# Solar pruning rover for small vineyards

**Who and why**
- Growers and cooperatives with a few hectares struggle to find pruners in winter.
- They want a small four-wheeled, solar-assisted robot that drives along the row, cuts canes, and carries light tools in summer.
- Their own workshops are plain. A worn cutting edge must be changed in the field with hand tools.

**Work**
- Cuts upright canes up to 15 mm thick, 600 to 850 mm above the ground and 600 to 800 mm from the rover's centre line.
- Carries 1.5 kg at the cutting point.
- Lifts an 8 kg tool by 100 mm. Existing tools have two 12 mm thick lugs, 122 mm apart, for 12 mm pins.
- Works 12 hours on a charge at a mean draw of 60 W.

**Row and ground**
- At most 750 mm wide over wheels and body.
- When driving, the arm stays within 700 mm of the centre line on the vine side.
- Turns round in a 2 m headland and drives back into the same row, with no tool fitted.
- At least 100 mm ground clearance with the tool lift raised.
- Drives at 0.5 m/s and climbs 20 % slopes.
- At most 60 kg, so that people can load it into a van.
- Works in rain, mud and sap.

**Safety**
- It must not roll away when power is lost, yet a dead rover can be pushed.
- A person beside the arm, or at one end, can stop all motion by hand.

**Making and cost**
- 30 a year.
- At most 9,000 euro each for parts and labour.
- The maker is a small machine builder with two fitters. No single form or tool may cost more than 3,000 euro.

## Design

## What the row asks for

I size for 79.5 kg: 70 kg of rover, 1.5 kg on the arm and 8 kg on the hitch. That is 780 N.

- **Slope:** 20 % pulls back with 780 × 0.196 = 153 N.
- **Turning on the spot:** with friction of 0.5, the scrub is 0.5 × 780 × 0.3 = 117 N m. Four wheels at half the 562 mm track need 104 N each. On a 185 mm radius that is 19 N m per wheel, and 23 N m at a friction of 0.6. This case sizes the drives.
- **Energy:** 60 W × 12 h = 720 Wh.

## Four choices that shape the rover

| Question | Chosen | Alternative at the brief's limits | Why it loses |
|---|---|---|---|
| Turning | Four fixed, driven wheels; the sides run at different speeds | Front wheels steered by 30° | Radius 0.6 / tan 30° = 1.04 m, so the outer wheels' circle is over 2.7 m across; the headland is 2 m |
| Arm | Vertical lift, horizontal slide, one wrist | Jointed arm with its shoulder on the mast | The payload alone, at 0.73 m, needs 11 N m at the shoulder, twice the rating of the wrist's servo |
| Energy | Battery for the day, panels to stretch it | Panels alone | The decks hold two 22 W panels: 44 W in full sun against a mean of 60 W |
| Skin | Vacuum-formed tub and decks | Injection moulding, or folded sheet | A mould this size passes 3,000 euro; folded sheet leaves corner seams to seal |

## A steel frame inside a plastic boat

Rails of 25 × 25 × 1.5 mm steel tube carry everything. The load spread over the 600 mm wheelbase bends each rail with 780 × 0.6 / 8 / 2 = 29 N m. At the sleeve holes that is 46 MPa, or 138 MPa in a 3 g bump. The tie tubes, and the posts other than the two at the hitch, have 1.2 mm walls to save mass.

The tub keeps the weather out and carries only light fittings. It is 402 mm wide at the floor, to pass between the wheels, and flares to a 590 mm flange above them. HDPE grows about 1.7 mm at the outermost floor bolts over 30 K, so their holes are 11 mm for M6. A convoluted boot closes the gap round each axle.

## Wheels that go in as cartridges

Each wheel has a 100 W brushed gear motor rated at 25 N m, 30 at peak and 30 rpm. Brushed motors serve the price. An Oldham coupling with 0.5 mm of room on each side of its disc keeps wheel loads off the gearhead.

The stub axle runs in two 6004 bearings, centred 22 mm apart. The wheel's mid-plane lies only 5 mm outside the outer one, so the rover's weight bends the axle little. In a skid turn the side force at the ground adds 0.6 × 195 × 0.185 = 22 N m, or about 1,000 N on each bearing. At peak torque the hub key presses with 30 / 0.010 = 3,000 N on 20 × 2.5 mm of the hub, or 60 MPa.

Each motor has a 0.3 N m spring brake, which is 30 N m at the wheel. One knob at the far end pulls a rod by 10 mm and releases all four.

## Lift, slide and wrist

Mast and boom share one 60 mm square extrusion with a rail seat, screw ports and room inside for the drive. One die serves both.

| Axis | Travel | Needs | Has |
|---|---|---|---|
| Lift, 12 × 5 ball screw | 400 mm | about 8 kg with the payload, 78 N | 150 N, 100 mm/s, brake |
| Reach, 9 mm toothed belt | 250 mm | slope, friction and cable drag | 80 N, 100 at peak, brake |
| Wrist | 90° | 3.4 N m for the payload, about 4.9 with the tool (estimate) | 5 N m, 8 at peak |
| Blade | 50° | depends on the cane | 24 N m, 60 at peak |
| Hitch | 121 mm | 78 N × 155 / 56 = 216 N at the top, plus the linkage's own weight | 2,000 N, self-locking |

The payload at full reach hangs 741 mm from the lift rail. On two blocks 58 mm apart it puts 1.5 × 9.81 × 741 / 58 = 188 N on each, before the arm's own weight. The screw and belt stay inside the sections. Their brackets reach out through 10 mm slots covered by brushes.

Without a brake the slide could run down a 20 % slope when the power is cut. Boom, tool and payload weigh about 7.5 kg together, so less than 7.5 × 9.81 × 0.196 = 14 N pulls at the belt. A 0.05 N m spring brake in the reach motor holds 0.05 × 10 / 0.00955 = 52 N there.

## Shears that take an upright cane

The blade's pivot is square to the wrist's axis, so with the tool level the jaws close across an upright cane. A 10-tooth bevel pinion turns a sector of a 50-tooth wheel. At peak, 60 N m gives 1,670 N at 36 mm from the pivot. The teeth carry 60 / 0.0425 = 1,410 N, so the pair is case-hardened and the pinion's shank has its own two needle bearings.

Under the blade lies a cover with two screws. With it and the pivot nut off, the thrust parts, sector and blade lift off.

## Tool hitch

Two pairs of 160 mm links form a parallelogram, so the frame that carries the tool stays upright while it rises. DIN 71752 clevises, 122 mm apart, take the existing lugs. The actuator lies inside the body and works on 60 mm levers.

## How the pieces are made

| Pieces | Material | Process and what it asks |
|---|---|---|
| Frame tubes, plates, bearers | S235 steel | Sawn or laser-cut, welded, then coated; threads masked |
| Tub | HDPE | Vacuum-formed and routed; 3° draft, round corners |
| Decks | ASA | Vacuum-formed; 5° draft |
| Mast, boom | 6063-T6 | One extrusion, sawn, slotted and drilled |
| Housings, flanges, hubs | 6061-T6 | Turned; in the wheel drives, related seats in one chucking |
| Stub axles | 42CrMo4 | Turned; bearing seats ground |
| Seal sleeves, thrust cup | 303 stainless | Turned from bar |
| Brackets, caps, clamps | 6061-T6 | Milled or laser-cut |
| Slide plate, shear head | 7075-T6 | Laser-cut or milled |
| Blade, hook | O1 tool steel | Laser-cut, hardened, ground |
| Shear case, cable hood, small clamps | PA12 | Powder-printed; no tool needed |
| Trays, nose plate, camera bracket | 5052 | Laser-cut and bent |

Motors, guides, ball screw, bearings, gears, wheels, cameras, battery and panels are bought.

## Power, stops and cables

The 25.6 V, 36 Ah battery holds 922 Wh, so 720 Wh leaves 22 % even without sun. Two stop buttons, one on the deck behind the mast and one on the far end, each open two relays in series. They also cut the brake coils, so the brakes close.

Two cables rise from glands beside the mast to a sealed hub on the boom. They have 730 and 675 mm free for a straight distance that stays under 600 mm. Three more loop out to the tool, with 475 to 500 mm free for the 250 mm stroke. A hose drains rain from the mast's foot through the floor.

## Putting it together and keeping it running

1. Weld and coat the frame; fit the electronics trays.
2. Bring the tub up from below and bolt it on.
3. Fit the brake release and actuator, then the four wheel cartridges from outside.
4. Fit the nose plate and hitch.
5. Build mast and boom on the bench and bolt them on.
6. Fit the battery and harnesses, then close the decks.

Four screws free the near deck. The far deck has four knobs and the battery's strap two, so that the battery comes out without tools. A wheel drive comes out as a unit once its wheel, hub and boot are off, its four bolts are out and its leads are unplugged.

## Check against the brief

| Target | Verdict |
|---|---|
| Canes to 15 mm | To be tested; 1,670 N at 36 mm from the pivot |
| Cutting height 600 to 850 mm | Met: 526 to 926 mm, tool level |
| Cutting distance 600 to 800 mm | Met: 573 to 823 mm, tool level |
| 1.5 kg at the cutting point | To be tested; the wrist has almost no margin on its continuous rating |
| 8 kg lifted by 100 mm; pins and lugs | Met: 121 mm; 12 mm clevises |
| 12 h at 60 W | Met with a new, warm battery: 922 Wh against 720. Cold and ageing may take 22 % at most; to be worked out from the cells' data |
| Width 750 mm | Met: 674 mm |
| Arm within 700 mm when driving | Met: 600 mm, slide in, tool level |
| 2 m headland | Met on room: sweeps about 1.4 m; torque on grippy ground is open, see below |
| Clearance 100 mm | 108 mm under the nose plate as drawn; that the loaded tyres sink by less than 8 mm is to be measured, or the plate's lower edge and the drain hose, which ends at 110 mm, must be trimmed |
| 0.5 m/s | Met: 0.58 m/s |
| 20 % slope | Met on torque: 153 N against 540 N; grip to be tested |
| 60 kg | **Missed:** about 70 kg with its wiring. For loading, knobs free the deck and the battery under it (7.5 kg); with the deck back on, that leaves 70 − 7.5 = 62.5 kg. The boom with its tool (about 6 kg) hangs on ten screws and must come off by quick fasteners too; how these keep it square to the lift has to be worked out. That would leave 62.5 − 6 = 56.5 kg, to be weighed once the changes below are in. Will the buyer take the 60 kg in that form? |
| Rain, mud, sap | To be tested |
| Holds without power, can be pushed | Holding met on torque: 648 N against 153. One knob frees the brakes; the push needed through the 100:1 gearheads is to be tested |
| Stop by hand | **Missed:** two buttons cut all drives, and wheels, lift and slide are braked, but the wrist has no brake |
| Blade change by hand | Met: hex keys and a spanner |
| 9,000 euro | Not costed, nor is the sensor for people that must be added; both must be priced before release; brushed wheel drives, one die for mast and boom, and formed skins serve it |
| 30 a year, 3,000 euro a tool | Served by the same choices; tools not costed, so the forming moulds and the die need quotes before they are ordered |

Trade-offs I accept, save where I say what must change:
- The shears have no guard or breakaway, so people must keep clear while they work. A mouth that takes a 15 mm cane also takes a finger, so instead of a guard a safety-rated sensor must stop arm and blade before anyone comes within their reach; that it tells people from vines is to be tested. The arm must get a breakaway that stops all drives; where it gives way, and at what force, has to be worked out.
- The open cable loops are light and cheap but can catch canes. They must get guides that canes slide off, whose shape has to be worked out.
- The wrist has no brake, so the tool may sag when the power is cut. It must get a spring brake that closes without power, sized for the tool and its full payload on a 20 % slope. The servo has no room for one between the fork's cheeks, so a wider wrist has to be worked out.
- Skid turns on grippy ground come close to the drives' rating, and pass it above a friction of 0.65. This stays open: the grip of real headlands is to be measured, and stronger gear motors chosen if it is higher.
- The tub's rim is soft: an estimated 2 mm under 10 N in its longest span. The gasket is squeezed by only 2.6 mm, so a spray test must show that it seals there; if not, the rim needs more tabs.

The model that follows does not yet have the sensor for people, the arm's breakaway, the wrist's brake, the boom's quick fasteners or the cable guides, and must not be released without them.

design.py (build123d, millimetres) builds the pieces and their assembly, and ends with product, the parts list, where each made piece names the folder of its shop programs. Its other words: bodies: what moves as one, the first standing still; joins: how the copies of a body hold; joints: a tree, each at 0 in the pose drawn; stops: copies that meet at the end of a range; loops: pins that close a linkage; couples: gears, screws, belts and cables; rolls: how it runs on the floor; order: each copy with the way it comes from, and how far; show: about six seconds of the product at work; along: threaded on before the wire is fixed; bends: pressed aside as the other moves; yearly: how many are made in a year; spec: the ratings, loads, sizes and flows of such a product; drives: what moves each axis; tools: tool points with their payload; unit: two parts of one bought reducer or screw; harnesses: wires and cables with their ends, holds and runs, cut to length. Part 1 of 6:

FILE: design.py
"""Solar vineyard pruning rover: four driven wheels, a lifting and reaching arm with shears, and a tool hitch."""
import functools
import math
from collections import namedtuple

from build123d import *


X, Y, Z = Vector(1, 0, 0), Vector(0, 1, 0), Vector(0, 0, 1)
SIDES = (-1, 1)
ON = (Align.CENTER, Align.CENTER, Align.MIN)
UNDER = (Align.CENTER, Align.CENTER, Align.MAX)
PITCH = {3: 0.5, 4: 0.7, 5: 0.8, 6: 1, 8: 1.25, 10: 1.5, 12: 1.75, 16: 2}
LEAD_IN = 0.5
CLEAR = {3: 3.4, 4: 4.5, 5: 5.5, 6: 6.6, 8: 9, 10: 11}

# Wheels
TYRE_D, TYRE_W, TRACK = 370, 112, 562
WHEELBASE = 600
AXLE_Z = TYRE_D / 2
CROWN_R, TREAD_DEPTH, TREAD_PITCHES = 72, 7, 44
TREAD_ROWS = [(0, 18, 0, 0), (20, 18, 6, 0.5), (-20, 18, -6, 0.5), (40, 18, -6, 0), (-40, 18, 6, 0)]  # degrees across the crown, width, slant, stagger in pitches
BEAD_D, RIM_W, RIM_FLANGE_D = 152.4, 76, 176  # 6 inch bead seat
WHEEL_PCD = 100  # four M10

# Frame of welded square tube
TUBE, TUBE_WALL, LIGHT_WALL, TUBE_R = 25, 1.5, 1.2, 3
CLEARANCE, TUB_WALL = 120, 3
FLOOR = CLEARANCE + TUB_WALL
RAIL_TOP = FLOOR + TUBE
RAIL_X, NEAR_Y, FAR_Y = 173.5, -345, 595
BODY_Y = (NEAR_Y + FAR_Y) / 2
RAIL_L, CROSS_L = FAR_Y - NEAR_Y + TUBE, 2 * RAIL_X - TUBE
MID_POST_Y, END_POST_X = (-75, 90), 84
DECK_Z, DECK_T, BEARER_T = 470, 4, 5
DECK_TOP = DECK_Z + 0.1  # with the formed sheet's tolerance
BEARER_Z = DECK_Z - DECK_T - BEARER_T
POST_L = BEARER_Z - RAIL_TOP
LONG_SCREW_X, SHORT_SCREW_X, BEARER_W = 273, 110, 16
AXLE_PLATE_W, AXLE_PLATE_T, AXLE_PLATE_DOWN, AXLE_PLATE_UP, AXLE_PLATE_TOP_W = 80, 8, 48, 68, 34
TIE_Z = 236
MAST_PLATE_Z, MAST_PLATE_T = 360, 8
TUB_BOLT_Y = (-260, 10, 400, 490)
SLEEVE_D, SLEEVE_WALL = 10, 1.5
STAY_X, STAY_L = END_POST_X - 5, MID_POST_Y[0] - NEAR_Y - TUBE

# Tub, decks and solar panels
TUB_HALF_W, TUB_HALF_L, TUB_CORNER, TUB_FLOOR_R, TUB_DRAFT, TUB_SHEET = 201, 500, 24, 10, 3, (700, 1160)
GASKET_W, GASKET_H, GASKET_SQUEEZE = 8, 10, 0.26
FLARE_Z, FLARE, FLARE_CORNER = 320, 60, 72
RIM_Z = DECK_Z - DECK_T - GASKET_H * (1 - GASKET_SQUEEZE)
RIM_HALF_W, RIM_HALF_L, RIM_CORNER, RIM_R, GASKET_INSET = 295, 532, 132, 4, 4  # the flange that stiffens the rim and carries the gaskets
RIM_TAB_W, RIM_TAB_T, RIM_TAB_DROP, RIM_TAB_X, BEARER_FINGER = 16, 4, 17, 112, 43  # eight tabs tie the rim to the bearers
RIM_TAB_GAP = {0: 0.05, 1: 0.4}  # behind a flat end wall, and behind a curved side wall
AXLE_HOLE, BUTTON_HOLE = 108, 22.5
DECK_LIP, DECK_EDGE_R, DECK_CORNER, DECK_HEEL_R, DECK_DRAFT = 11, 7, 150, 15, 5
DECK_SEAM_Y, DECK_GAP = -31, 2
SEAM_SEAL = (590, 3, 6)
SEAM_SEAL_Y = DECK_SEAM_Y + (SEAM_SEAL[1] - DECK_GAP) / 2
NEAR_DECK, FAR_DECK = (632, 398, 800), (610, 710, 1000)  # width, length, radius of the outer end
NOTCH_X, NOTCH_Y, NOTCH_R = (-116, 80), 110, 6
PANEL_W, PANEL_L, PANEL_T, CELL_T, CELL_GAP, CELL_CORNER = 525, 228, 1.5, 0.6, 4, 8
PANEL_Y = (-156, 445)
PANEL_LEAD_X, PANEL_LEAD_D, PANEL_LEAD_L = 100, 20, 6
CELL_SPLIT = 1.5
DECK_STOP = (-100, 290)  # behind the mast, on the side of the shears

# Wheel drive, along its axle from the axle plate outward
DRIVE_X = RAIL_X + TUBE / 2 + AXLE_PLATE_T
DRIVE_PCD, GEARHEAD_PCD, GEARHEAD_D, GEAR_MOTOR_L = 78, 44, 56, 185
FLANGE_D, FLANGE_T = 96, 10
WHEEL_BEARING_Z, SLEEVE_Z, HUB_Z, HUB_FACE, HUB_END = (54, 76), 88, 98, 112, 121
AXLE_START, AXLE_SHOULDER, AXLE_END, SEAT_D, SEAT_BORE = 34, 52, 143, 20.01, 42.01  # bearing seats k5 and H7
AXLE_THREAD, HOUSING_FLANGE, DRIVE_SHAFT_D = 12, 17, 14
HUB_SEAT, SLEEVE_FLANGE_D, SEAL_TRACK_D, SEAL_SEAT_D = 99.5, 40, 28, 38  # the hub is clamped on the sleeve's flange, which also shields the seal
KEY_W, KEY_L, KEY_FLOOR, KEYWAY_TOP = 6, 20, 6.5, 12.8  # DIN 6885
DRIVE_KEY_W, DRIVE_KEY_L, DRIVE_KEY_FLOOR, DRIVE_KEYSEAT_L = 5, 14, 4, 14.5  # DIN 6885
COUPLING_D, COUPLING_HUB_L, COUPLING_DISC_T, TENON_W, TENON_H = 30, 16, 10, 8, 4
COUPLING_GAP = 0.5  # on each side of the disc, so that the wheel's thrust ends in its own bearings
DRIVE_SHAFT_END = AXLE_START - COUPLING_DISC_T - 2 * COUPLING_GAP
BARREL_D, BOOT_COLLAR_D, BOOT_COLLAR_Z, BOOT_CLAMP_W = 50, 54, (29, 45), 7
# Turned outlines: (diameter, z) along the outside, then along the bore
MOTOR_FLANGE = ([(95, 0), (FLANGE_D, 0.5), (FLANGE_D, 9.5), (95, FLANGE_T)],
                [(33, 0), (32.05, 0.5), (32.05, 8), (60, 8), (60, 9.5), (61, FLANGE_T)])
BEARING_HOUSING = ([(59, 8.2), (59.95, 8.7), (59.95, FLANGE_T), (95, FLANGE_T), (FLANGE_D, 10.5), (FLANGE_D, 16.5), (95, HOUSING_FLANGE),
                    (56, HOUSING_FLANGE), (BARREL_D, 20), (BARREL_D, 95), (48, 96)],
                   [(43.4, 8.2), (42.2, 9.4), (42.2, 50), (SEAT_BORE, 51), (SEAT_BORE, SLEEVE_Z), (SEAL_SEAT_D, SLEEVE_Z), (SEAL_SEAT_D, 95.2), (38.8, 96)])
BEARING_SPACER = ([(41, 8), (41.8, 8.4), (41.8, 53.4), (41, 53.8)], [(37, 8), (37, 53.8)])
RACE_SPACER = ([(41, 66), (41.8, 66.4), (41.8, 75.5), (41, 75.9)], [(37, 66), (37, 75.9)])
STUB_AXLE = ([(13, AXLE_START), (13.98, 34.5), (13.98, AXLE_SHOULDER), (18.6, AXLE_SHOULDER), (SEAT_D, 53.2), (SEAT_D, 66), (25, 66), (25, 76), (SEAT_D, 76),
              (SEAT_D, SLEEVE_Z), (19.98, 88.5), (19.98, 119.5), (19, 120), (AXLE_THREAD, 120), (AXLE_THREAD, 141.8), (9.6, AXLE_END)], [])
SEAL_SLEEVE = ([(27, SLEEVE_Z), (SEAL_TRACK_D, 89.5), (SEAL_TRACK_D, 96.5), (SLEEVE_FLANGE_D, 96.5), (SLEEVE_FLANGE_D, 99.2), (39.4, HUB_SEAT)],
               [(20.6, SLEEVE_Z), (20.03, 88.3), (20.03, 99.2), (20.6, HUB_SEAT)])
HUB = ([(118, HUB_Z), (120, 99), (120, 111), (118, HUB_FACE), (44.9, HUB_FACE), (44.9, 120), (43, HUB_END)],
       [(42, HUB_Z), (41, 98.5), (41, HUB_SEAT), (21, HUB_SEAT), (20, 100), (20, 120.5), (21, HUB_END)])

# Brake release: a pull knob at the far end throws the levers of all four brakes, so that a dead rover can be pushed
BRAKE_LEVER, BRAKE_TIP_D, RELEASE_TRAVEL = 32, 8, 10
ROD_D, ROD_Z, ROD_START, ROD_L, ROD_PIN_D, ROD_PIN_L, ROD_GROMMET_HOLE = 8, FLOOR + TUBE / 2, NEAR_Y - 18, 995, 3, 16, 12
ROD_PIN_Y = (NEAR_Y + (TUBE + ROD_PIN_D) / 2, FAR_Y - (TUBE + ROD_PIN_D) / 2 - RELEASE_TRAVEL)
SHIFTER_W, SHIFTER_TOP, SHIFTER_SCREW = 16, 8, 19

# Mast and boom share one extruded section
SECTION, SECTION_WALL, SECTION_SEAT, SECTION_R = 60, 4, 6, 3
PORT, PORT_BOSS = 23.5, 12  # screw ports in the corners
GROOVE_W, GROOVE_DEPTH, SIDE_GROOVE_DEPTH = 8, 5, 2
GUIDE_U, SLOT_U, SLOT_W, TONGUE = -12, 11, 10, 8  # rail and slot across the back
BRUSH_U, BRUSH_BACK, BRISTLE_L, TONGUE_CHAMFER = -4.2, (4, 2.2), 17, 2  # each brush lies outside its slot, beside the rail and under the blocks
MAST_X, MAST_TOP, CAP_T, CAP_SCREW_Z = -70, 1000, 5, 979
FOOT, FOOT_T, FOOT_BOLTS = 120, 12, 90
FOOT_DOWELS = [(-50, 0), (50, 15)]
SEAL_T, SCREW_SEAL_D, SCREW_PLAIN = 7, 22, 14
FOOT_Z = MAST_PLATE_Z + MAST_PLATE_T
MAST_Z = FOOT_Z + FOOT_T
MAST_L = MAST_TOP - CAP_T - MAST_Z
MAST_SLOT = (136, MAST_L + 10)  # it ends above the deck, and is open at the top
COLLAR_T, COLLAR_H, COLLAR_DEPTH = 1.5, 39, 57
DRAIN, DRAIN_HOSE_D, DRAIN_OUTLET, GROMMET_HOLE = (-23.5, -9), 6, (-140, -30), 10
ELBOW_HEIGHT, ELBOW_REACH = 13, 21

# Lift drive
LIFT_RANGE, LEAD = (-10, 390), 5
SPIGOT_D, SPIGOT_L = 41.8, 31
SCREW_L = MAST_TOP - CAP_T - SPIGOT_L - FOOT_Z
SCREW_HOUSING_L, SCREW_HOUSING_BOLTS, LIFT_MOTOR_PCD, LIFT_MOTOR_L = 78, 28, 46, 125
SCREW_HOUSING = ([(55, 0), (56, 0.5), (56, 14), (50, 17), (50, 77.5), (49, SCREW_HOUSING_L)],
                 [(31, 0), (30, 0.5), (30, 58), (22, 58), (22, 62), (25.99, 62), (25.99, 77.5), (27, SCREW_HOUSING_L)])
HOUSING_DOWELS = [(0, s * 19) for s in SIDES]
FIXED_BEARING_Z, BEARING_COLLAR_L = FOOT_Z - 16, 5  # the collar bears on the inner ring, and brings the lock nut out to where a socket fits
BEARING_COLLAR = ([(13.6, 0), (14, 0.2), (14, BEARING_COLLAR_L - 0.2), (13.6, BEARING_COLLAR_L)],
                  [(10.45, 0), (10.05, 0.2), (10.05, BEARING_COLLAR_L - 0.2), (10.45, BEARING_COLLAR_L)])
LIFT_COUPLING_D, LIFT_COUPLING_Z, LIFT_SHAFT_FLAT = 20, 13, 3.5
LIFT_SET_SCREW_Z, LIFT_SET_SCREW_L, KEY_HOLE_D = (5, 21), 6, 6  # one in each hub, on its shaft's flat; the key reaches the upper one through the housing
NUT_BRACKET_H, NUT_PCD, NUT_D, NUT_FLANGE_T = 30, 32, 24, 10
# Buffers inside the mast meet the nut and its bracket just past each end of the range
BUFFER_H, OVERRUN, LIFT_BUFFER_D, LIFT_BUFFERS = 10, 2, 10, [(s * 16.5, 0) for s in SIDES]
NUT_Z = FOOT_Z + SCREW_L - BUFFER_H - OVERRUN - LIFT_RANGE[1] - NUT_BRACKET_H
BUFFER_POST_L = NUT_Z - NUT_FLANGE_T + LIFT_RANGE[0] - OVERRUN - BUFFER_H - MAST_Z
MAGNET_D, MAGNET_L, MAGNET_U, MAGNET_V, SWITCH_U, UPPER_LEAD_U = 6, 3, 12, 34.5, 22, 26.5  # each magnet's axis lies along its reed switches
TONGUE_SCREW_Z = (7, 23)
Guide = namedtuple("Guide", "width high length pitch screw head sink top gap block_w block_l steel_l holes_x holes_y deep")
LIFT_GUIDE = Guide(15, 12.5, 520, 60, 4, 7.5, 5.3, 24, 4.5, 34, 56.8, 39.8, 26, 26, 6)
REACH_GUIDE = Guide(12, 8, 360, 25, 3, 6, 4.5, 13, 3, 27, 45.4, 32.4, 20, 20, 3.5)
LIFT_RAIL_Z, LIFT_BLOCK_Z = 734, (515, 573)
CARRIAGE_Y, CARRIAGE_T, CARRIAGE_LOW, CARRIAGE_LEFT = SECTION / 2 + LIFT_GUIDE.top, 12, 496, -156

# Boom, slide and lower link
BOOM_Y, BOOM_Z = CARRIAGE_Y + CARRIAGE_T + SECTION / 2, 657
BOOM_ROOT, BOOM_TIP = -45, -525
BOOM_L = BOOM_ROOT - BOOM_TIP
BOOM_SLOT = (136, BOOM_L + 10)  # open at the tip
SLOT_PLUG_L = 21  # shuts the slot beside the outer buffer
BOOM_BOLT_X, BOOM_BOLT_V, NUT_PLATE_T = (-145, -90), 10, 6
REACH_MOTOR_L = 130  # 30 of these are for its brake
REACH_RANGE, REACH_BUFFER_D, REACH_BUFFER_U = (-110, 140), 15, -3  # the buffers stand beside the rail's line, before the blocks' flanks
PULLEY_X, IDLER_X, PULLEY_TEETH, PULLEY_D, BELT_W, BELT_T = -152, -509, 20, 18.34, 9, 1.2  # HTD 3M
IDLER_BLOCK, IDLER_BLOCK_U, IDLER_AXLE_H, TAKE_UP = (16, 25, 44.4), -4, 23.7, 4  # the block slides between the boom's floor and rib
TENSION_SCREWS, LOCK_SCREW = [(0, s * 10) for s in SIDES], (-9, 0)  # two screws draw the idler out, and a set screw locks it square
WINDOW_X, WINDOW_L, WINDOW_W = -187, 46, 26  # a finger leads the belt over the drive pulley here
BOOM_COVER, BOOM_COVER_T = (58, 52), 1.5
REACH_RAIL_X, REACH_BLOCK_X, BELT_CLAMP_X, BELT_CLAMP_L = -326, (-341, -281), -304, 24
BELT_CLAMP_W, BELT_CLAMP_T, BELT_PLATE_T = 22, 6, 3
BELT_PITCH, TOOTH_W, TOOTH_H = 3, 2, 1.2
BELT_GROOVES = [BELT_PITCH * k for k in range(-3, 4)]
SLIDE_X, SLIDE_T, SLIDE_SINK = (-356, -226), 8, 3
SLIDE_V = SECTION / 2 + REACH_GUIDE.top
SLIDE_Z = BOOM_Z - SLIDE_V - SLIDE_T
HANGER_T, HANGER_W, HANGER_LOW, HANGER_FOOT, HANGER_FOOT_T = 20, 48, 23, 40, 12
HANGER_LUG, HANGER_SLIT, LINK_SEAT, PINCH_SCREW, CLOCK_SCREW_AT = 32, 4, 18, (-25, -12), 6
LINK_D, LINK_WALL, LINK_L, LINK_Z = 36, 2, 176, 536
LINK_BORE = LINK_D - 2 * LINK_WALL
LINK_END_X = SLIDE_X[1] - HANGER_FOOT + LINK_SEAT - LINK_L
HANGER_H = SLIDE_Z - LINK_Z
LINK_PLUG = ([(35, -4), (LINK_D, -3.5), (LINK_D, 0), (31.8, 0), (31.8, 19), (30, 20)], [])
PLUG_SCREW_AT, SERVO_SCREWS = 10, 16
CAMERA_BRACKET_X, BRACKET_T, BRACKET_R, BRACKET_L, BRACKET_H, BRACKET_DROP = -285, 4, 5, 110, 48, 20
ARM_HUB_X, ARM_HUB_SIZE, ARM_HUB_R, ARM_HUB_WALL, ARM_HUB_POCKET_R = -83, (82, 68, 25), 5, 3, 15
ARM_HUB_BASE_T, ARM_HUB_GASKET_T, HUB_PORT_PITCH, SOCKET_BODY_L = 4, 1.5, (26, 21), 7
ARM_BOARD, ARM_BOARD_R = (74, 60), 14
CABLE_D, SHEAR_CABLE_D, SUPPLY_CABLE_D, LINK_TIE_X = 5, 6.4, 9, -360
CABLE_PITCH, CABLE_CLAMP_Z, CABLE_CLAMP_TILT, CABLE_CLAMP_T, CABLE_CLAMP_SCREW, CABLE_SQUEEZE = 8, 42, 20, 10, 16, 0.3

# Wrist and shears; the tool's own x runs back from the blade pivot
WRIST_X, TOOL_TILT, WRIST_RANGE = -454, 20, (-60, 30)
WRIST_IN_TOOL = Vector(193, 0, 0)
SERVO_R, SERVO_W, FORK_HALF, CHEEK_T, HORN_PCD, STOP_PIN_R, STOP_PIN_D = 20, 44, 26, 3, 16, 16.5, 4
JAW_X, JAW_L, JAW_H, JAW_BOLT_Z, JAW_BOLT_X, JAW_GAP = 135, 24, 64, 27.5, 4, 0.4
GRIP_W, GRIP_H, GRIP_R, SHELL_WALL = 42, 46, 17, 2.5
SHELL_ROWS = [(10, 84, 46, 9), (26, 96, 48, 9), (50, 77, 50, 10), (72, 57, 50, 10), (95, 47, 47, 13), (119, GRIP_W, GRIP_H, GRIP_R)]  # x, width, height, corner
SHELL_END, SHELL_RIB_X, SHELL_BOSS_T, HEAD_SCREW_X = 170, (105, 127, 143), 3, 59
SHELL_SCREWS = [(HEAD_SCREW_X, s * 14) for s in SIDES]
COVER_TONGUE_X, COVER_TONGUE_HALF, COVER_PAD_T, COVER_SCREW, COVER_GAP = (40, 66), 13, 5, 8, 0.2
HEAD_BLOCK, HEAD_FACE, HEAD_HALF, HEAD_NOSE_R, HEAD_CHEEK_END, HEAD_WEB = 53, 79, 20, 13, 34, 13.5
HEAD_CHEEK_TOP, HEAD_STEP_X, HEAD_WING_R, PINION_ROOM_W, PINION_ROOM_R = 17, 28, 8.5, 28, 6
PINION_SHANK_D, PINION_SEAT_D, PINION_BEARING_D, PINION_BEARING_L = 20, 25.97, 26, 12  # two HK2012 in an R7 bore
SHEAR_MOTOR_D, SHEAR_MOTOR_L, SHEAR_MOTOR_BOLTS, SHEAR_FLANGE, SHEAR_FLANGE_T, SHEAR_SHAFT_L = 32, 84, 27, 34, 3, 14
TOOL_CAMERA_FOOT, TOOL_CAMERA_SCREW = (12, 24, 11.5), 6.5
TOOL_LENS, TOOL_CAMERA_L, TOOL_CAMERA_DIP = Vector(-54, 18, 16), 66, 10  # from the camera's foot: the lenses look down past the case's mouth
HOOK_SEAT, HOOK_T, BLADE_T, SECTOR_T, PIVOT_D, DRIVE_PIN_R = 2.5, 5.5, 4.5, 7, 10, 23
SECTOR_PIN_HOLE, BLADE_PIN_HOLE, BLADE_BORE, PIVOT_BUSH_D = 5.99, 6.05, 16, 12  # the blade slips on the sector's spigot and drive pin
BLADE_L, BLADE_OPEN, BLADE_BEVEL = 60, 50, 25
BLADE_BACK, BLADE_TANG, BLADE_STOP_R, BLADE_STOP_D, BLADE_OVERRUN = 17, (31, 16), 28, 8, 3
BLADE_RANGE = (-BLADE_OVERRUN, BLADE_OPEN + BLADE_OVERRUN)  # a cut ends short of both stops; the drive homes on the first with a tenth of its current
BLADE_STOPS = [Vector(BLADE_STOP_R, s * (BLADE_TANG[1] + BLADE_STOP_D) / 2).rotate(Axis.Z, s * (BLADE_OPEN / 2 + BLADE_OVERRUN)) for s in SIDES]
BLADE_EDGE = [(-BLADE_L, -9), (-13, -14)]  # shut, it has passed the hook along its whole length
HOOK_EDGE, HOOK_BEVEL, HOOK_TAIL = [(-BLADE_L, 1), (-36, -9), (-12, 0)], 60, (33.5, 11)
SAP_LAND, SAP_GROOVE_W, SAP_GROOVE_DEPTH = 3, 4, 0.8
BEVEL_MODULE, BEVEL_SHIFT, BEVEL_FACE, PINION_TEETH, WHEEL_TEETH, SECTOR_TEETH = 2, 0.4, 0.3, 10, 50, 9  # the face is a share of the cone's length
SECTOR_HUB_D, SECTOR_RIM_BACK, THRUST_D, THRUST_T, THRUST_CUP_T, THRUST_SEAL_T = 30, 16.5, 24, 4, 5, 1.5  # AXK 1024 with its washers
THRUST_CUP = ([(29.4, -2.7), (SECTOR_HUB_D, -2.4), (SECTOR_HUB_D, 2), (20, THRUST_CUP_T)],
              [(24.6, -2.7), (24.2, -2.5), (24.2, 0), (10.05, 0), (10.05, 4.7), (10.65, THRUST_CUP_T)])

# Hitch
NOSE_Y, NOSE_T, NOSE_HALF, NOSE_SWEEP, NOSE_BEND_R = -405, 2, 108, 10, 5
NOSE_OUTLINE = [(0, 108), (116, 108), (170, 116), (207, 295), (116, 384), (98, 384), (98, 445), (68, 445), (68, 395), (20, 395), (20, 338), (0, 338)]
PIVOT_Y, PIVOT_Z, HITCH_LINK, HITCH_RANGE = -425, (415, 278), 160, (-30, 15)
LADDER_Y, LADDER_X, UPRIGHT, UPRIGHT_Z, UPRIGHT_L = PIVOT_Y - HITCH_LINK, 61, 20, 241, 120
RUNG_D, RUNG_WALL, RUNG_Z, RUNG_L = 16, 2, (346, 301), 2 * LADDER_X - UPRIGHT
HITCH_PIN, BUSH_D, HITCH_LINK_T, HITCH_LINK_W = 12, 14, 8, 24
CLEVIS, CLEVIS_REACH, PRONG_Z = 24, 48, 192  # DIN 71752 G 12 x 24
LOWER_LINK_X = RUNG_L / 2 - 1.4 - HITCH_LINK_T / 2
BLOCK_W, BLOCK_D, BLOCK_L, BLOCK_BOLTS = 16, 30, 52, 36
HITCH_SHAFT = ([(11, -90), (11.95, -89.5), (11.95, -74.7), (15, -74.7), (15, 74.7), (11.95, 74.7), (11.95, 89.5), (11, 90)], [])
NOSE_SPACER_D, NOSE_SPACER_L = 16, NEAR_Y - TUBE / 2 - NOSE_Y
LEVER, LEVER_LEAN, LEVER_T, LEVER_GAP = 60, 10, 4, 21
LEVER_HEEL, LEVER_HEEL_W, LEVER_HEEL_R = 3, 28, 6  # the heel is open over the shaft, and passes under the near camera
ACTUATOR_REAR, ACTUATOR_HOLE = Vector(0, -247, 348), 46
ACTUATOR_FRONT = Vector(0, PIVOT_Y, PIVOT_Z[0]) + (-Z * LEVER).rotate(Axis.X, -LEVER_LEAN)
ACTUATOR_WAY = (ACTUATOR_FRONT - ACTUATOR_REAR).normalized()
LUG_L = MID_POST_Y[0] - TUBE / 2 - ACTUATOR_REAR.Y
CAMERA_Z = 439

# Electrics
SHEET_T, SHEET_R = 2, 2
TRAY_L, TRAY_W, TRAY_LIP, TRAY_MOUNTS, TRAY_VENT_D, MOUNT_H = 372, 148, 14, 110, 68, 15
TRAY_Y, TRAY_Z = (-174, 181), RAIL_TOP + MOUNT_H
VOLTS = 25.6
STANDOFF_L, BOARD_T, BOARD_R, BOARD_MARGIN = 8, 1.6, 2, 5
CONTROL_BOARD, DRIVE_BOARD, DRIVE_BOARD_X = (150, 120), (80, 110), 122
BOARD_POSTS = [(20, -42), (30, 15)]  # behind the middle of the control board
ARM_OUTLET, MAIN_FUSE = (61.3, -40), (-43.8, 51.5)  # their first pins
TABLET, TABLET_X, TABLET_SCREWS = (170, 108, 12), -72, (184, 70)
USB_HUB_X, USB_HUB_L, USB_HUB_H, USB_PITCH = 55, 108, 26, 13
BATTERY, BATTERY_Y, BATTERY_LIP, STRAP_W, STRAP_SCREW_X = (260, 168, 210), 445, 25, 30, 149
STRAP_H, PAD_T = BATTERY[2] + 3, 4
HANDLE, HANDLE_BAR, HANDLE_Y = (120, 16, 38), 10, 50
HOOD_X, HOOD_Y, HOOD_H, HOOD_WALL, GLAND_X, GLAND_Z = (-28, 76), (8, 72), 52, 3, (14, 48), 30
HOOD_SCREW_X, HOOD_GAP, HOOD_SEAL_T, APRON_T = (-100, -15, 70), 1.5, 2, 2
APRON = Vector(MAST_X, 0, DECK_Z)
CHARGER, CHARGER_X = (70, 45, 16), -30
RECEIVER_SIZE, RECEIVER_Y, RECEIVER_ARM, RECEIVER_ARM_L = (60, 40, 18), 210, 20, 130  # close under the bare deck, between the mast and the far panel
RECEIVER_Z = DECK_Z - DECK_T - 2 - RECEIVER_SIZE[2]
TIE_MOUNT_H = 4.2


# ---------------------------------------------------------------- holes
Drilled = namedtuple("Drilled", "at along d depth tap thread ream sink floor", defaults=(0, 0, 0, 0, False))


def hole(at, along, d, depth, sink=0):
    return Drilled(Vector(at), along, d, depth, sink=sink)


def tapped(at, along, size, depth, blind=True):
    return Drilled(Vector(at), along, round(size - PITCH[size], 2), depth + (3 * PITCH[size] if blind else 0), size, depth)


def reamed(at, along, d, depth):
    return Drilled(Vector(at), along, d, depth, ream=d, sink=d + 2 * LEAD_IN)


def counterbore(at, along, d, depth):
    return Drilled(Vector(at), along, d, depth, floor=True)


def dowel_hole(at, along, d, depth):
    return reamed(at, along, d, depth)._replace(floor=True)


def lead_in(at, along, d):
    """The countersink at the far mouth of a reamed hole."""
    return hole(at, along, d / 2, d / 2, d + 2 * LEAD_IN)


def grid(across, along, x=0, y=0):
    return [(x + i * across / 2, y + j * along / 2) for i in SIDES for j in SIDES]


def polar(r, angle):
    return r * math.cos(math.radians(angle)), r * math.sin(math.radians(angle))


def bolt_circle(d):
    return [polar(d / 2, 45 + 90 * k) for k in range(4)]


def rail_holes(guide):
    count = int((guide.length - 10) // guide.pitch) + 1
    return [(k - (count - 1) / 2) * guide.pitch for k in range(count)]


def board_holes(size, x=0):
    return grid(size[0] - 2 * BOARD_MARGIN, size[1] - 2 * BOARD_MARGIN, x) + BOARD_POSTS * (size == CONTROL_BOARD)


def on(point, z=Z, x=None):
    """The place at a point whose own z, and if given x, lie along these ways."""
    return Location(Plane(origin=point, x_dir=x, z_dir=z))


def spot(place, x=0, y=0, z=0):
    return (place * Pos(x, y, z)).position


def way(place, along=Z):
    return spot(place, *along) - place.position


def flare_at(z):
    """The share of the tub's flare that is reached at a height, and its growth per mm."""
    rise = RIM_Z - FLARE_Z
    t = max(0, (z - FLARE_Z) / rise)
    return t * t * (2.2 - 1.2 * t), (4.4 * t - 3.6 * t * t) / rise


def tub_wall(out, across, z):
    """The place on the tub's drafted wall that faces out, with its z square to the wall."""
    lean = math.tan(math.radians(TUB_DRAFT))
    flare, rate = (abs(out.X) * FLARE * v for v in flare_at(z))
    foot = Vector(out.X * TUB_HALF_W, across, z) if out.X else Vector(across, BODY_Y + out.Y * TUB_HALF_L, z)
    return on(foot + out * (lean * (z - CLEARANCE) + flare), out - Z * (lean + rate), Z.cross(out))


def rim_tab(out, across):
    """The place of a tab that lies inside the wall and reaches up to a bearer."""
    tab = tub_wall(out, across, BEARER_Z - RIM_TAB_DROP) * Pos(0, 0, -TUB_WALL - RIM_TAB_T - RIM_TAB_GAP[abs(out.X)])
    return tab * Pos(0, (BEARER_Z - spot(tab, y=RIM_TAB_DROP).Z) / way(tab, Y).Z)


def along_boom(x):
    return BOOM_ROOT - x


STOP_BUTTONS = [Pos(*DECK_STOP, DECK_TOP), tub_wall(Y, 140, 395)]
ISOLATOR, CHARGE_SOCKET = tub_wall(Y, -42, 395), tub_wall(Y, -140, 395)
END_CAMERAS = [tub_wall(Y * s, 0, CAMERA_Z) for s in SIDES]
AXLE_OPENINGS, ROD_OPENING = [tub_wall(X * s, j * WHEELBASE / 2, AXLE_Z) for j in SIDES for s in SIDES], tub_wall(Y, 0, ROD_Z)
RIM_FIXINGS = [(X * s, y + j * BEARER_W) for j, y in zip(SIDES, MID_POST_Y) for s in SIDES] + [(Y * j, s * RIM_TAB_X) for j in SIDES for s in SIDES]
RIM_TABS = [rim_tab(*fixing) for fixing in RIM_FIXINGS]
RIM_SCREWS = [tab * Pos(0, 0, RIM_TAB_T + TUB_WALL + RIM_TAB_GAP[abs(out.X)] + 0.05) for tab, (out, across) in zip(RIM_TABS, RIM_FIXINGS)]
NOSE_BOLTS = [(s * END_POST_X, z + j * BLOCK_BOLTS / 2) for z in PIVOT_Z for s in SIDES for j in SIDES]
DECK_SCREWS = [(s * x, y) for x, y in [(SHORT_SCREW_X, NEAR_Y), (LONG_SCREW_X, MID_POST_Y[0]), (LONG_SCREW_X, MID_POST_Y[1]), (SHORT_SCREW_X, FAR_Y)] for s in SIDES]
DECKS = [on((0, DECK_SEAM_Y + s * DECK_GAP / 2, DECK_Z), Z, X * s) for s in SIDES]
LIFT_BLOCK_SCREWS = [p for z in LIFT_BLOCK_Z for p in grid(LIFT_GUIDE.holes_y, LIFT_GUIDE.holes_x, MAST_X + GUIDE_U, z)]
TONGUE_SCREWS = [(MAST_X + SLOT_U, NUT_Z + z) for z in TONGUE_SCREW_Z]
BOOM_BOLTS = [(x, BOOM_Z + s * BOOM_BOLT_V) for x in BOOM_BOLT_X for s in SIDES]
REACH_BLOCK_SCREWS = [p for x in REACH_BLOCK_X for p in grid(REACH_GUIDE.holes_x, REACH_GUIDE.holes_y, x - SLIDE_X[1], GUIDE_U)]
BELT_CLAMP_SCREWS = [(BELT_CLAMP_X - SLIDE_X[1] + s * 6, SLOT_U) for s in SIDES]
BELT_PLATE_SCREWS = [(s * 7.5, 0) for s in SIDES]
HANGER_SCREWS = [(x, s * 7) for x in (-32, -8) for s in SIDES]
HANGER_DOWELS = [(-33, -18), (-7, 18)]
REACH_MOTOR_SCREWS = grid(24, 42)
BOOM_COVER_SCREWS = grid(48, 26)
REACH_BUFFER_X = [REACH_RAIL_X + s * (REACH_GUIDE.length + REACH_BUFFER_D) / 2 for s in SIDES]
CLAMP_ON_HANGER = on((HANGER_W / 2, CABLE_CLAMP_Z, HANGER_T / 2), X, Z) * Rot(0, 0, CABLE_CLAMP_TILT)
SHEAR_MOTOR_SCREWS = grid(SHEAR_MOTOR_BOLTS, SHEAR_MOTOR_BOLTS)
BRACKET_SCREWS = [(-20, s * 11) for s in SIDES]
ARM_HUB = on((ARM_HUB_X, BOOM_Y + SECTION / 2, BOOM_Z), Y, X)
ARM_HUB_SCREWS, ARM_HUB_CORNERS = [(s * 22, s * 10) for s in SIDES], grid(ARM_HUB_SIZE[0] - 9, ARM_HUB_SIZE[1] - 9)
BOOM = on((BOOM_ROOT, BOOM_Y, BOOM_Z), -X, Y)
BELT_BACK = PULLEY_D / 2 + BELT_T
HALF = SECTION / 2
PORTS = grid(2 * PORT, 2 * PORT)
TRAY_STANDOFFS = [board_holes(DRIVE_BOARD, DRIVE_BOARD_X),
                  board_holes(DRIVE_BOARD, DRIVE_BOARD_X) + board_holes(DRIVE_BOARD, -DRIVE_BOARD_X) + board_holes(CONTROL_BOARD)]
TRAY_NUTS = grid(*TABLET_SCREWS, TABLET_X) + [(USB_HUB_X, s * (USB_HUB_L / 2 + 5)) for s in SIDES]
TRAY_VENTS = [[(TABLET_X + s * 38, 0) for s in SIDES] + [(DRIVE_BOARD_X, 0)], [(x, 0) for x in (-DRIVE_BOARD_X, -40, DRIVE_BOARD_X)]]  # under the tablet and the boards

MOUNT_Y = [y + s * TRAY_MOUNTS / 2 for y in TRAY_Y for s in SIDES]
RAIL_HOLES = ([hole((0, TUBE / 2, y - NEAR_Y + TUBE / 2), -Y, SLEEVE_D + 0.2, TUBE) for y in TUB_BOLT_Y]
              + [hole((0, s * TUBE / 2, y - NEAR_Y + TUBE / 2), Y * -s, d, TUBE_WALL) for y in MOUNT_Y for s, d in ((1, CLEAR[4]), (-1, 10))])
HITCH_POST_HOLES = [hole((0, TUBE / 2, z - RAIL_TOP), -Y, SLEEVE_D + 0.2, TUBE) for x, z in NOSE_BOLTS if x > 0]
CROSS_TUBE_HOLES = [hole((TUBE / 2, 0, CROSS_L / 2), -X, ROD_D + 0.5, TUBE)]  # guides the release rod in the lower two, and vents the upper two for welding
RELEASE_ROD_HOLES = ([tapped((0, ROD_D / 2, s * WHEELBASE / 2 + SHIFTER_SCREW - ROD_START), -Y, 3, ROD_D, False) for s in SIDES] + [tapped((0, 0, ROD_L), -Z, 5, 11)]
                     + [reamed((0, ROD_D / 2, y - ROD_START), -Y, ROD_PIN_D, ROD_D) for y in ROD_PIN_Y])
RIM_TAB_HOLES = [tapped((0, 0, RIM_TAB_T), -Z, 5, RIM_TAB_T, False)]
AXLE_PLATE_HOLES = [tapped((*p, AXLE_PLATE_T), -Z, 8, AXLE_PLATE_T, False) for p in bolt_circle(DRIVE_PCD)]
MAST_PLATE_HOLES = ([tapped((*p, MAST_PLATE_T), -Z, 8, MAST_PLATE_T, False) for p in grid(FOOT_BOLTS, FOOT_BOLTS)]
                    + [reamed((*p, MAST_PLATE_T), -Z, 6, MAST_PLATE_T) for p in FOOT_DOWELS])
SHORT_BEARER_HOLES = [tapped((s * SHORT_SCREW_X, 0, BEARER_T), -Z, 5, BEARER_T, False) for s in SIDES]
LONG_BEARER_HOLES = [tapped((x, 0, BEARER_T), -Z, 5, BEARER_T, False) for x in (-LONG_SCREW_X, *HOOD_SCREW_X, LONG_SCREW_X)]
TUB_HOLES = ([hole(spot(p, z=1), -way(p), d, 7) for d, places in ((AXLE_HOLE - 0.05, AXLE_OPENINGS), (ROD_GROMMET_HOLE, [ROD_OPENING]), (8, RIM_SCREWS)) for p in places]
             + [hole((s * RAIL_X, y, CLEARANCE), Z, 11, TUB_WALL) for s in SIDES for y in TUB_BOLT_Y]
             + [hole((MAST_X, s * 50, CLEARANCE), Z, 6, TUB_WALL) for s in SIDES]  # drains for dew
             + [hole((*DRAIN_OUTLET, CLEARANCE), Z, GROMMET_HOLE, TUB_WALL)]
             + [hole(p.position, -way(p), BUTTON_HOLE, 6) for p in (STOP_BUTTONS[1], ISOLATOR, CHARGE_SOCKET)]
             + [hole(p.position, -way(p), 12.5, 6) for p in END_CAMERAS]
             + [hole(tub_wall(-Y, x, z).position - Y, Y, NOSE_SPACER_D + 2, 8) for x, z in NOSE_BOLTS]
             + [hole(ACTUATOR_REAR + ACTUATOR_WAY * 145, -ACTUATOR_WAY, ACTUATOR_HOLE, 12)])
DECK_HOLES = [[hole(spot(deck.inverse(), *p, DECK_Z), -Z, 8, DECK_T) for p in DECK_SCREWS[4 * k:4 * k + 4]]
              + [hole(spot(deck.inverse(), PANEL_LEAD_X, PANEL_Y[k], DECK_Z), -Z, PANEL_LEAD_D + 2, DECK_T)] for k, deck in enumerate(DECKS)]
DECK_HOLES[1].append(hole(spot(DECKS[1].inverse(), *DECK_STOP, DECK_Z), -Z, BUTTON_HOLE, DECK_T))
MOTOR_FLANGE_HOLES = ([hole((*p, FLANGE_T), -Z, CLEAR[8], FLANGE_T) for p in bolt_circle(DRIVE_PCD)]
                      + [hole((*p, 8), -Z, CLEAR[5], 8, 11.2) for p in bolt_circle(GEARHEAD_PCD)])
BEARING_HOUSING_HOLES = [hole((*p, FLANGE_T), Z, CLEAR[8], 8) for p in bolt_circle(DRIVE_PCD)]
HUB_HOLES = ([tapped((*p, HUB_Z), Z, 10, HUB_FACE - HUB_Z, False) for p in bolt_circle(WHEEL_PCD)]
             + [hole((*polar(41, 90 * k), HUB_Z), Z, 32, HUB_FACE - HUB_Z) for k in range(4)])  # the key reaches the drive's bolts through these
MAST_HOLES = ([tapped((*p, z), along, 6, 18) for p in PORTS for z, along in ((0, Z), (MAST_L, -Z))]
              + [tapped((GUIDE_U, HALF, LIFT_RAIL_Z - MAST_Z + z), -Y, 4, SECTION_SEAT, False) for z in rail_holes(LIFT_GUIDE)]
              + [hole((0, GROOVE_DEPTH - HALF, CAP_SCREW_Z - MAST_Z), Y, CLEAR[6], SECTION_WALL)])
BOOM_HOLES = ([tapped((*p, z), along, 6, 14) for p in PORTS for z, along in ((0, Z), (BOOM_L, -Z))]
              + [tapped((GUIDE_U, HALF, along_boom(REACH_RAIL_X) + z), -Y, 3, SECTION_SEAT, False) for z in rail_holes(REACH_GUIDE)]
              + [tapped((REACH_BUFFER_U, HALF, along_boom(x)), -Y, 4, SECTION_SEAT, False) for x in REACH_BUFFER_X]
              + [tapped((-HALF, v, along_boom(WINDOW_X + x)), X, 3, SECTION_WALL, False) for x, v in BOOM_COVER_SCREWS]
              + [hole((-HALF, BOOM_Z - z, along_boom(x)), X, CLEAR[6], SECTION_WALL) for x, z in BOOM_BOLTS]
              + [hole((HALF, 0, along_boom(PULLEY_X)), -X, 25, SECTION_WALL)]
              + [tapped((HALF, v, along_boom(PULLEY_X) + z), -X, 4, SECTION_WALL, False) for v, z in REACH_MOTOR_SCREWS]
              + [tapped((HALF, v, along_boom(CAMERA_BRACKET_X - x)), -X, 4, SECTION_WALL, False) for x, v in BRACKET_SCREWS]
              + [tapped(spot(BOOM.inverse() * ARM_HUB, *p), -X, 4, SECTION_WALL, False) for p in ARM_HUB_SCREWS])
MAST_FOOT_HOLES = ([hole((*p, 0), Z, CLEAR[6], FOOT_T, 13.5) for p in PORTS]  # the countersunk heads centre the mast
                   + [hole((*p, 0), Z, CLEAR[8], FOOT_T) for p in grid(FOOT_BOLTS, FOOT_BOLTS)]
                   + [hole((*p, 0), Z, CLEAR[4], FOOT_T) for p in grid(SCREW_HOUSING_BOLTS, SCREW_HOUSING_BOLTS)]
                   + [reamed((*p, 0), Z, 6.1, FOOT_T) for p in FOOT_DOWELS] + [reamed((0, 0, FOOT_T), -Z, SCREW_SEAL_D, FOOT_T)]
                   + [reamed((*p, 0), Z, 4, FOOT_T) for p in HOUSING_DOWELS] + [tapped((*p, FOOT_T), -Z, 4, 7) for p in LIFT_BUFFERS]
                   + [tapped((-FOOT / 2, DRAIN[1], FOOT_T / 2), X, 6, 7)._replace(depth=39), counterbore((*DRAIN, FOOT_T), -Z, 4, FOOT_T / 2)])  # the mast's drain
SCREW_HOUSING_HOLES = ([tapped((*p, SCREW_HOUSING_L), -Z, 4, 10) for p in grid(SCREW_HOUSING_BOLTS, SCREW_HOUSING_BOLTS)]
                       + [tapped((*p, 0), Z, 4, 9) for p in bolt_circle(LIFT_MOTOR_PCD)] + [dowel_hole((*p, SCREW_HOUSING_L), -Z, 4.08, 9) for p in HOUSING_DOWELS]
                       + [hole((25, 0, LIFT_COUPLING_Z + LIFT_SET_SCREW_Z[1]), -X, KEY_HOLE_D, 11)])
MAST_CAP_HOLES = ([hole((*p, CAP_T), -Z, CLEAR[6], CAP_T) for p in PORTS] + [tapped((*p, -SPIGOT_L), Z, 4, 8) for p in LIFT_BUFFERS]
                  + [tapped((0, -SPIGOT_D / 2, CAP_SCREW_Z - MAST_TOP + CAP_T), Y, 6, 11)])
NUT_BRACKET_HOLES = ([tapped((*p, 0), Z, 4, 12) for p in bolt_circle(NUT_PCD)]
                     + [tapped((SLOT_U, CARRIAGE_Y, z), -Y, 4, 10) for z in TONGUE_SCREW_Z])
CARRIAGE_HOLES = ([hole((x - MAST_X, z - BOOM_Z, 0), Z, CLEAR[4], CARRIAGE_T) for x, z in LIFT_BLOCK_SCREWS + TONGUE_SCREWS]
                  + [hole((x - MAST_X, z - BOOM_Z, 0), Z, CLEAR[6], CARRIAGE_T) for x, z in BOOM_BOLTS])
NUT_PLATE_HOLES = [tapped((*p, NUT_PLATE_T), -Z, 6, NUT_PLATE_T, False) for p in grid(BOOM_BOLT_X[1] - BOOM_BOLT_X[0], 2 * BOOM_BOLT_V)]
ARM_HUB_BASE_HOLES = [tapped((*p, ARM_HUB_BASE_T), -Z, 3, ARM_HUB_BASE_T, False) for p in ARM_HUB_CORNERS]
BOOM_CAP_HOLES = ([hole((*p, CAP_T), -Z, CLEAR[6], CAP_T) for p in PORTS] + [hole((*p, CAP_T), -Z, CLEAR[4], CAP_T) for p in TENSION_SCREWS]
                  + [tapped((*LOCK_SCREW, CAP_T), -Z, 4, CAP_T, False)])
IDLER_BLOCK_X = BOOM_TIP + TAKE_UP + IDLER_BLOCK[1] / 2
IDLER_BLOCK_HOLES = ([tapped((u - IDLER_BLOCK_U, IDLER_BLOCK[1] / 2, IDLER_AXLE_H + v), -Y, 4, 16) for u, v in TENSION_SCREWS]
                     + [tapped((IDLER_BLOCK[0] / 2, IDLER_BLOCK_X - IDLER_X, IDLER_AXLE_H), -X, 5, IDLER_BLOCK[0], False)])
BELT_CLAMP_HOLES = ([tapped((0, SLIDE_V, BELT_CLAMP_L / 2 + s * 6), -Y, 4, 12) for s in SIDES]
                    + [tapped((u, BELT_BACK, BELT_CLAMP_L / 2), Y, 3, BELT_CLAMP_T, False) for u, z in BELT_PLATE_SCREWS])
BELT_PLATE_HOLES = [hole((*p, BELT_PLATE_T), -Z, CLEAR[3], BELT_PLATE_T) for p in BELT_PLATE_SCREWS]
SLIDE_HOLES = ([counterbore((*p, 0), Z, 6, SLIDE_SINK) for p in REACH_BLOCK_SCREWS]
               + [hole((*p, SLIDE_T), -Z, CLEAR[size], SLIDE_T) for size, points in ((3, REACH_BLOCK_SCREWS), (4, BELT_CLAMP_SCREWS)) for p in points]
               + [hole((*p, SLIDE_T), -Z, CLEAR[5], SLIDE_T, 11.6) for p in HANGER_SCREWS] + [reamed((*p, 0), Z, 5, SLIDE_T) for p in HANGER_DOWELS])
HANGER_HOLES = ([tapped((y, HANGER_H, HANGER_FOOT + x), -Y, 5, HANGER_FOOT_T, x < -HANGER_T) for x, y in HANGER_SCREWS]
                + [dowel_hole((y, HANGER_H, HANGER_FOOT + x), -Y, 5.08, 9) for x, y in HANGER_DOWELS]
                + [counterbore((PINCH_SCREW[0], -HANGER_LOW, HANGER_T / 2), Y, 9.5, HANGER_LOW + PINCH_SCREW[1]),
                   counterbore((*PINCH_SCREW, HANGER_T / 2), Y, CLEAR[5], -PINCH_SCREW[1]), tapped((PINCH_SCREW[0], HANGER_SLIT / 2, HANGER_T / 2), Y, 5, 12),
                   tapped((HANGER_W / 2, 0, CLOCK_SCREW_AT), -X, 4, 7, False)]
                + [tapped(spot(CLAMP_ON_HANGER, 0, s * CABLE_CLAMP_SCREW), -X, 4, 8) for s in SIDES])
LINK_HOLES = ([hole((0, s * LINK_D / 2, PLUG_SCREW_AT), Y * -s, CLEAR[4], 4) for s in SIDES]
              + [hole((LINK_D / 2, 0, LINK_L - LINK_SEAT + CLOCK_SCREW_AT), -X, 4.1, 4)])
LINK_PLUG_HOLES = ([hole((*p, -4), Z, CLEAR[4], 24) for p in grid(SERVO_SCREWS, SERVO_SCREWS)]
                   + [tapped((0, s * 15.9, PLUG_SCREW_AT), Y * -s, 4, 10) for s in SIDES])
CHEEK_BOLTS = [(JAW_X + JAW_BOLT_X - WRIST_IN_TOOL.X, s * JAW_BOLT_Z) for s in SIDES]
JAW_HOLES = [hole((FORK_HALF, s * JAW_BOLT_Z, JAW_L / 2 + JAW_BOLT_X), -X, CLEAR[4], FORK_HALF) for s in SIDES]
PINION_SEAT = reamed((HEAD_FACE, 0, 0), -X, PINION_SEAT_D, HEAD_FACE - HEAD_BLOCK + PINION_ROOM_R)
HEAD_CHEEK_T = HEAD_CHEEK_TOP - HOOK_SEAT
SHEAR_HEAD_HOLES = ([reamed((0, HEAD_CHEEK_TOP, 0), -Y, PIVOT_D, HEAD_CHEEK_T), tapped((DRIVE_PIN_R, HOOK_SEAT, 0), Y, 6, HEAD_CHEEK_T, False)]
                    + [reamed((p.X, HEAD_CHEEK_TOP, p.Y), -Y, BLADE_STOP_D - 0.02, HEAD_CHEEK_T) for p in BLADE_STOPS]
                    + [PINION_SEAT] + [tapped((HEAD_FACE, *p), -X, 3, 9) for p in SHEAR_MOTOR_SCREWS]
                    + [tapped((HEAD_SCREW_X, HEAD_HALF, s * TOOL_CAMERA_SCREW), -Y, 3, 5.5) for s in SIDES]
                    + [tapped((HEAD_SCREW_X, -HEAD_HALF, s * COVER_SCREW), Y, 3, 6) for s in SIDES]
                    + [tapped((x, y, s * HEAD_HALF), Z * -s, 4, 8) for x, y in SHELL_SCREWS for s in SIDES])
HOOK_HOLES = [reamed((0, 0, HOOK_T), -Z, PIVOT_D, HOOK_T), hole((DRIVE_PIN_R, 0, HOOK_T), -Z, 6.2, HOOK_T, 13.8)]
BLADE_HOLES = [reamed((0, 0, BLADE_T), -Z, BLADE_BORE, BLADE_T), reamed((*polar(DRIVE_PIN_R, BLADE_OPEN / 2), BLADE_T), -Z, BLADE_PIN_HOLE, BLADE_T)]

PIVOT_IN_BLOCK = NOSE_Y - NOSE_T - BLOCK_D / 2 - PIVOT_Y
PIVOT_BLOCK_HOLES = ([lead_in((-BLOCK_W / 2, -PIVOT_IN_BLOCK, BLOCK_L / 2), X, BUSH_D), reamed((BLOCK_W / 2, -PIVOT_IN_BLOCK, BLOCK_L / 2), -X, BUSH_D, BLOCK_W)]
                     + [hole((0, BLOCK_D / 2, (BLOCK_L + s * BLOCK_BOLTS) / 2), -Y, CLEAR[6], BLOCK_D) for s in SIDES])
NOSE_SPACER_HOLES = [tapped((0, 0, 0), Z, 6, 16), tapped((0, 0, NOSE_SPACER_L), -Z, 6, 16)]
HITCH_LINK_HOLES = [lead_in((HITCH_LINK, 0, 0), Z, BUSH_D), reamed((HITCH_LINK, 0, HITCH_LINK_T), -Z, BUSH_D, HITCH_LINK_T), hole((0, 0, HITCH_LINK_T), -Z, 15.25, HITCH_LINK_T)]
UPRIGHT_HOLES = [tapped((0, 0, 0), Z, 12, 19), tapped((0, 0, UPRIGHT_L), -Z, 12, 19), hole((UPRIGHT / 2, 0, PIVOT_Z[1] - UPRIGHT_Z), -X, 12.2, UPRIGHT)]
CROSSBAR_HOLES = [hole((0, UPRIGHT / 2, RUNG_L / 2), -Y, 9, UPRIGHT)]


# ---------------------------------------------------------------- shared features
def drill(holes):
    """Cuts the holes in the piece that is being built."""
    for h in {h[2:]: h for h in holes}.values():
        with Locations(*[on(like.at, like.along) for like in holes if like[2:] == h[2:]]):
            Cylinder(h.d / 2, h.depth, align=ON, mode=Mode.SUBTRACT)
            if h.tap:
                Cylinder(h.tap / 2, h.thread, align=ON, mode=Mode.SUBTRACT)
            if h.sink:
                Cone(h.sink / 2, 0, h.sink / 2, align=ON, mode=Mode.SUBTRACT)


def rounds(*steps, mode=Mode.ADD):
    """Adds or cuts cylinders along z: (diameter, from, to)."""
    for d, low, high in steps:
        with Locations((0, 0, low)):
            Cylinder(d / 2, high - low, align=ON, mode=mode)


def bore(d, low, high, *mouths):
    """Cuts a bore along z, with a lead-in at these of its ends."""
    rounds((d, low, high), mode=Mode.SUBTRACT)
    for z in mouths:
        with Locations(on((0, 0, z), Z if z == low else -Z)):
            Cone(d / 2 + LEAD_IN, d / 2 - LEAD_IN, 2 * LEAD_IN, align=ON, mode=Mode.SUBTRACT)


def block(xs, ys, zs, mode=Mode.ADD):
    with Locations([sum(Vector(a, b, c) for a, b, c in zip(xs, ys, zs)) / 2]):
        Box(abs(xs[1] - xs[0]), abs(ys[1] - ys[0]), abs(zs[1] - zs[0]), mode=mode)


def prism(sketch, length, holes=()):
    with BuildPart() as piece:
        extrude(sketch, length, dir=Z)
        drill(holes)
    return piece.part


def turned(outline, holes=()):
    outside, inside = outline
    inside = inside or [(0, outside[0][1]), (0, outside[-1][1])]
    with BuildPart() as piece:
        with BuildSketch(Plane.XZ):
            Polygon(*[(d / 2, z) for d, z in outside + inside[::-1]], align=None)
        revolve(axis=Axis.Z)
        drill(holes)
    return piece.part


def ring(outside, inside, length):
    with BuildPart() as piece:
        rounds((outside, 0, length))
        rounds((inside, 0, length), mode=Mode.SUBTRACT)
    return piece.part


def rounded(width, length, r, x=0, y=0, holes=()):
    """A rectangle with round corners, and cut holes: (diameter, places)."""
    with BuildSketch() as outline:
        with Locations((x, y)):
            RectangleRounded(width, length, r)
        for d, places in holes:
            with Locations(*places):
                Circle(d / 2, mode=Mode.SUBTRACT)
    return outline.sketch


def square_tube(length, holes=(), size=TUBE, wall=TUBE_WALL):
    with BuildPart() as tube:
        with BuildSketch():
            RectangleRounded(size, size, TUBE_R)
            RectangleRounded(size - 2 * wall, size - 2 * wall, TUBE_R - wall, mode=Mode.SUBTRACT)
        extrude(amount=length)
        drill(holes)
    return tube.part


def k_factor(t, r):
    return 0.38 if r <= t else 0.43


def allowance(angle, t=SHEET_T, r=SHEET_R):
    return math.radians(abs(angle)) * (r + k_factor(t, r) * t)


SETBACK = SHEET_R + SHEET_T - allowance(90) / 2  # from the outside of a square bend to its line
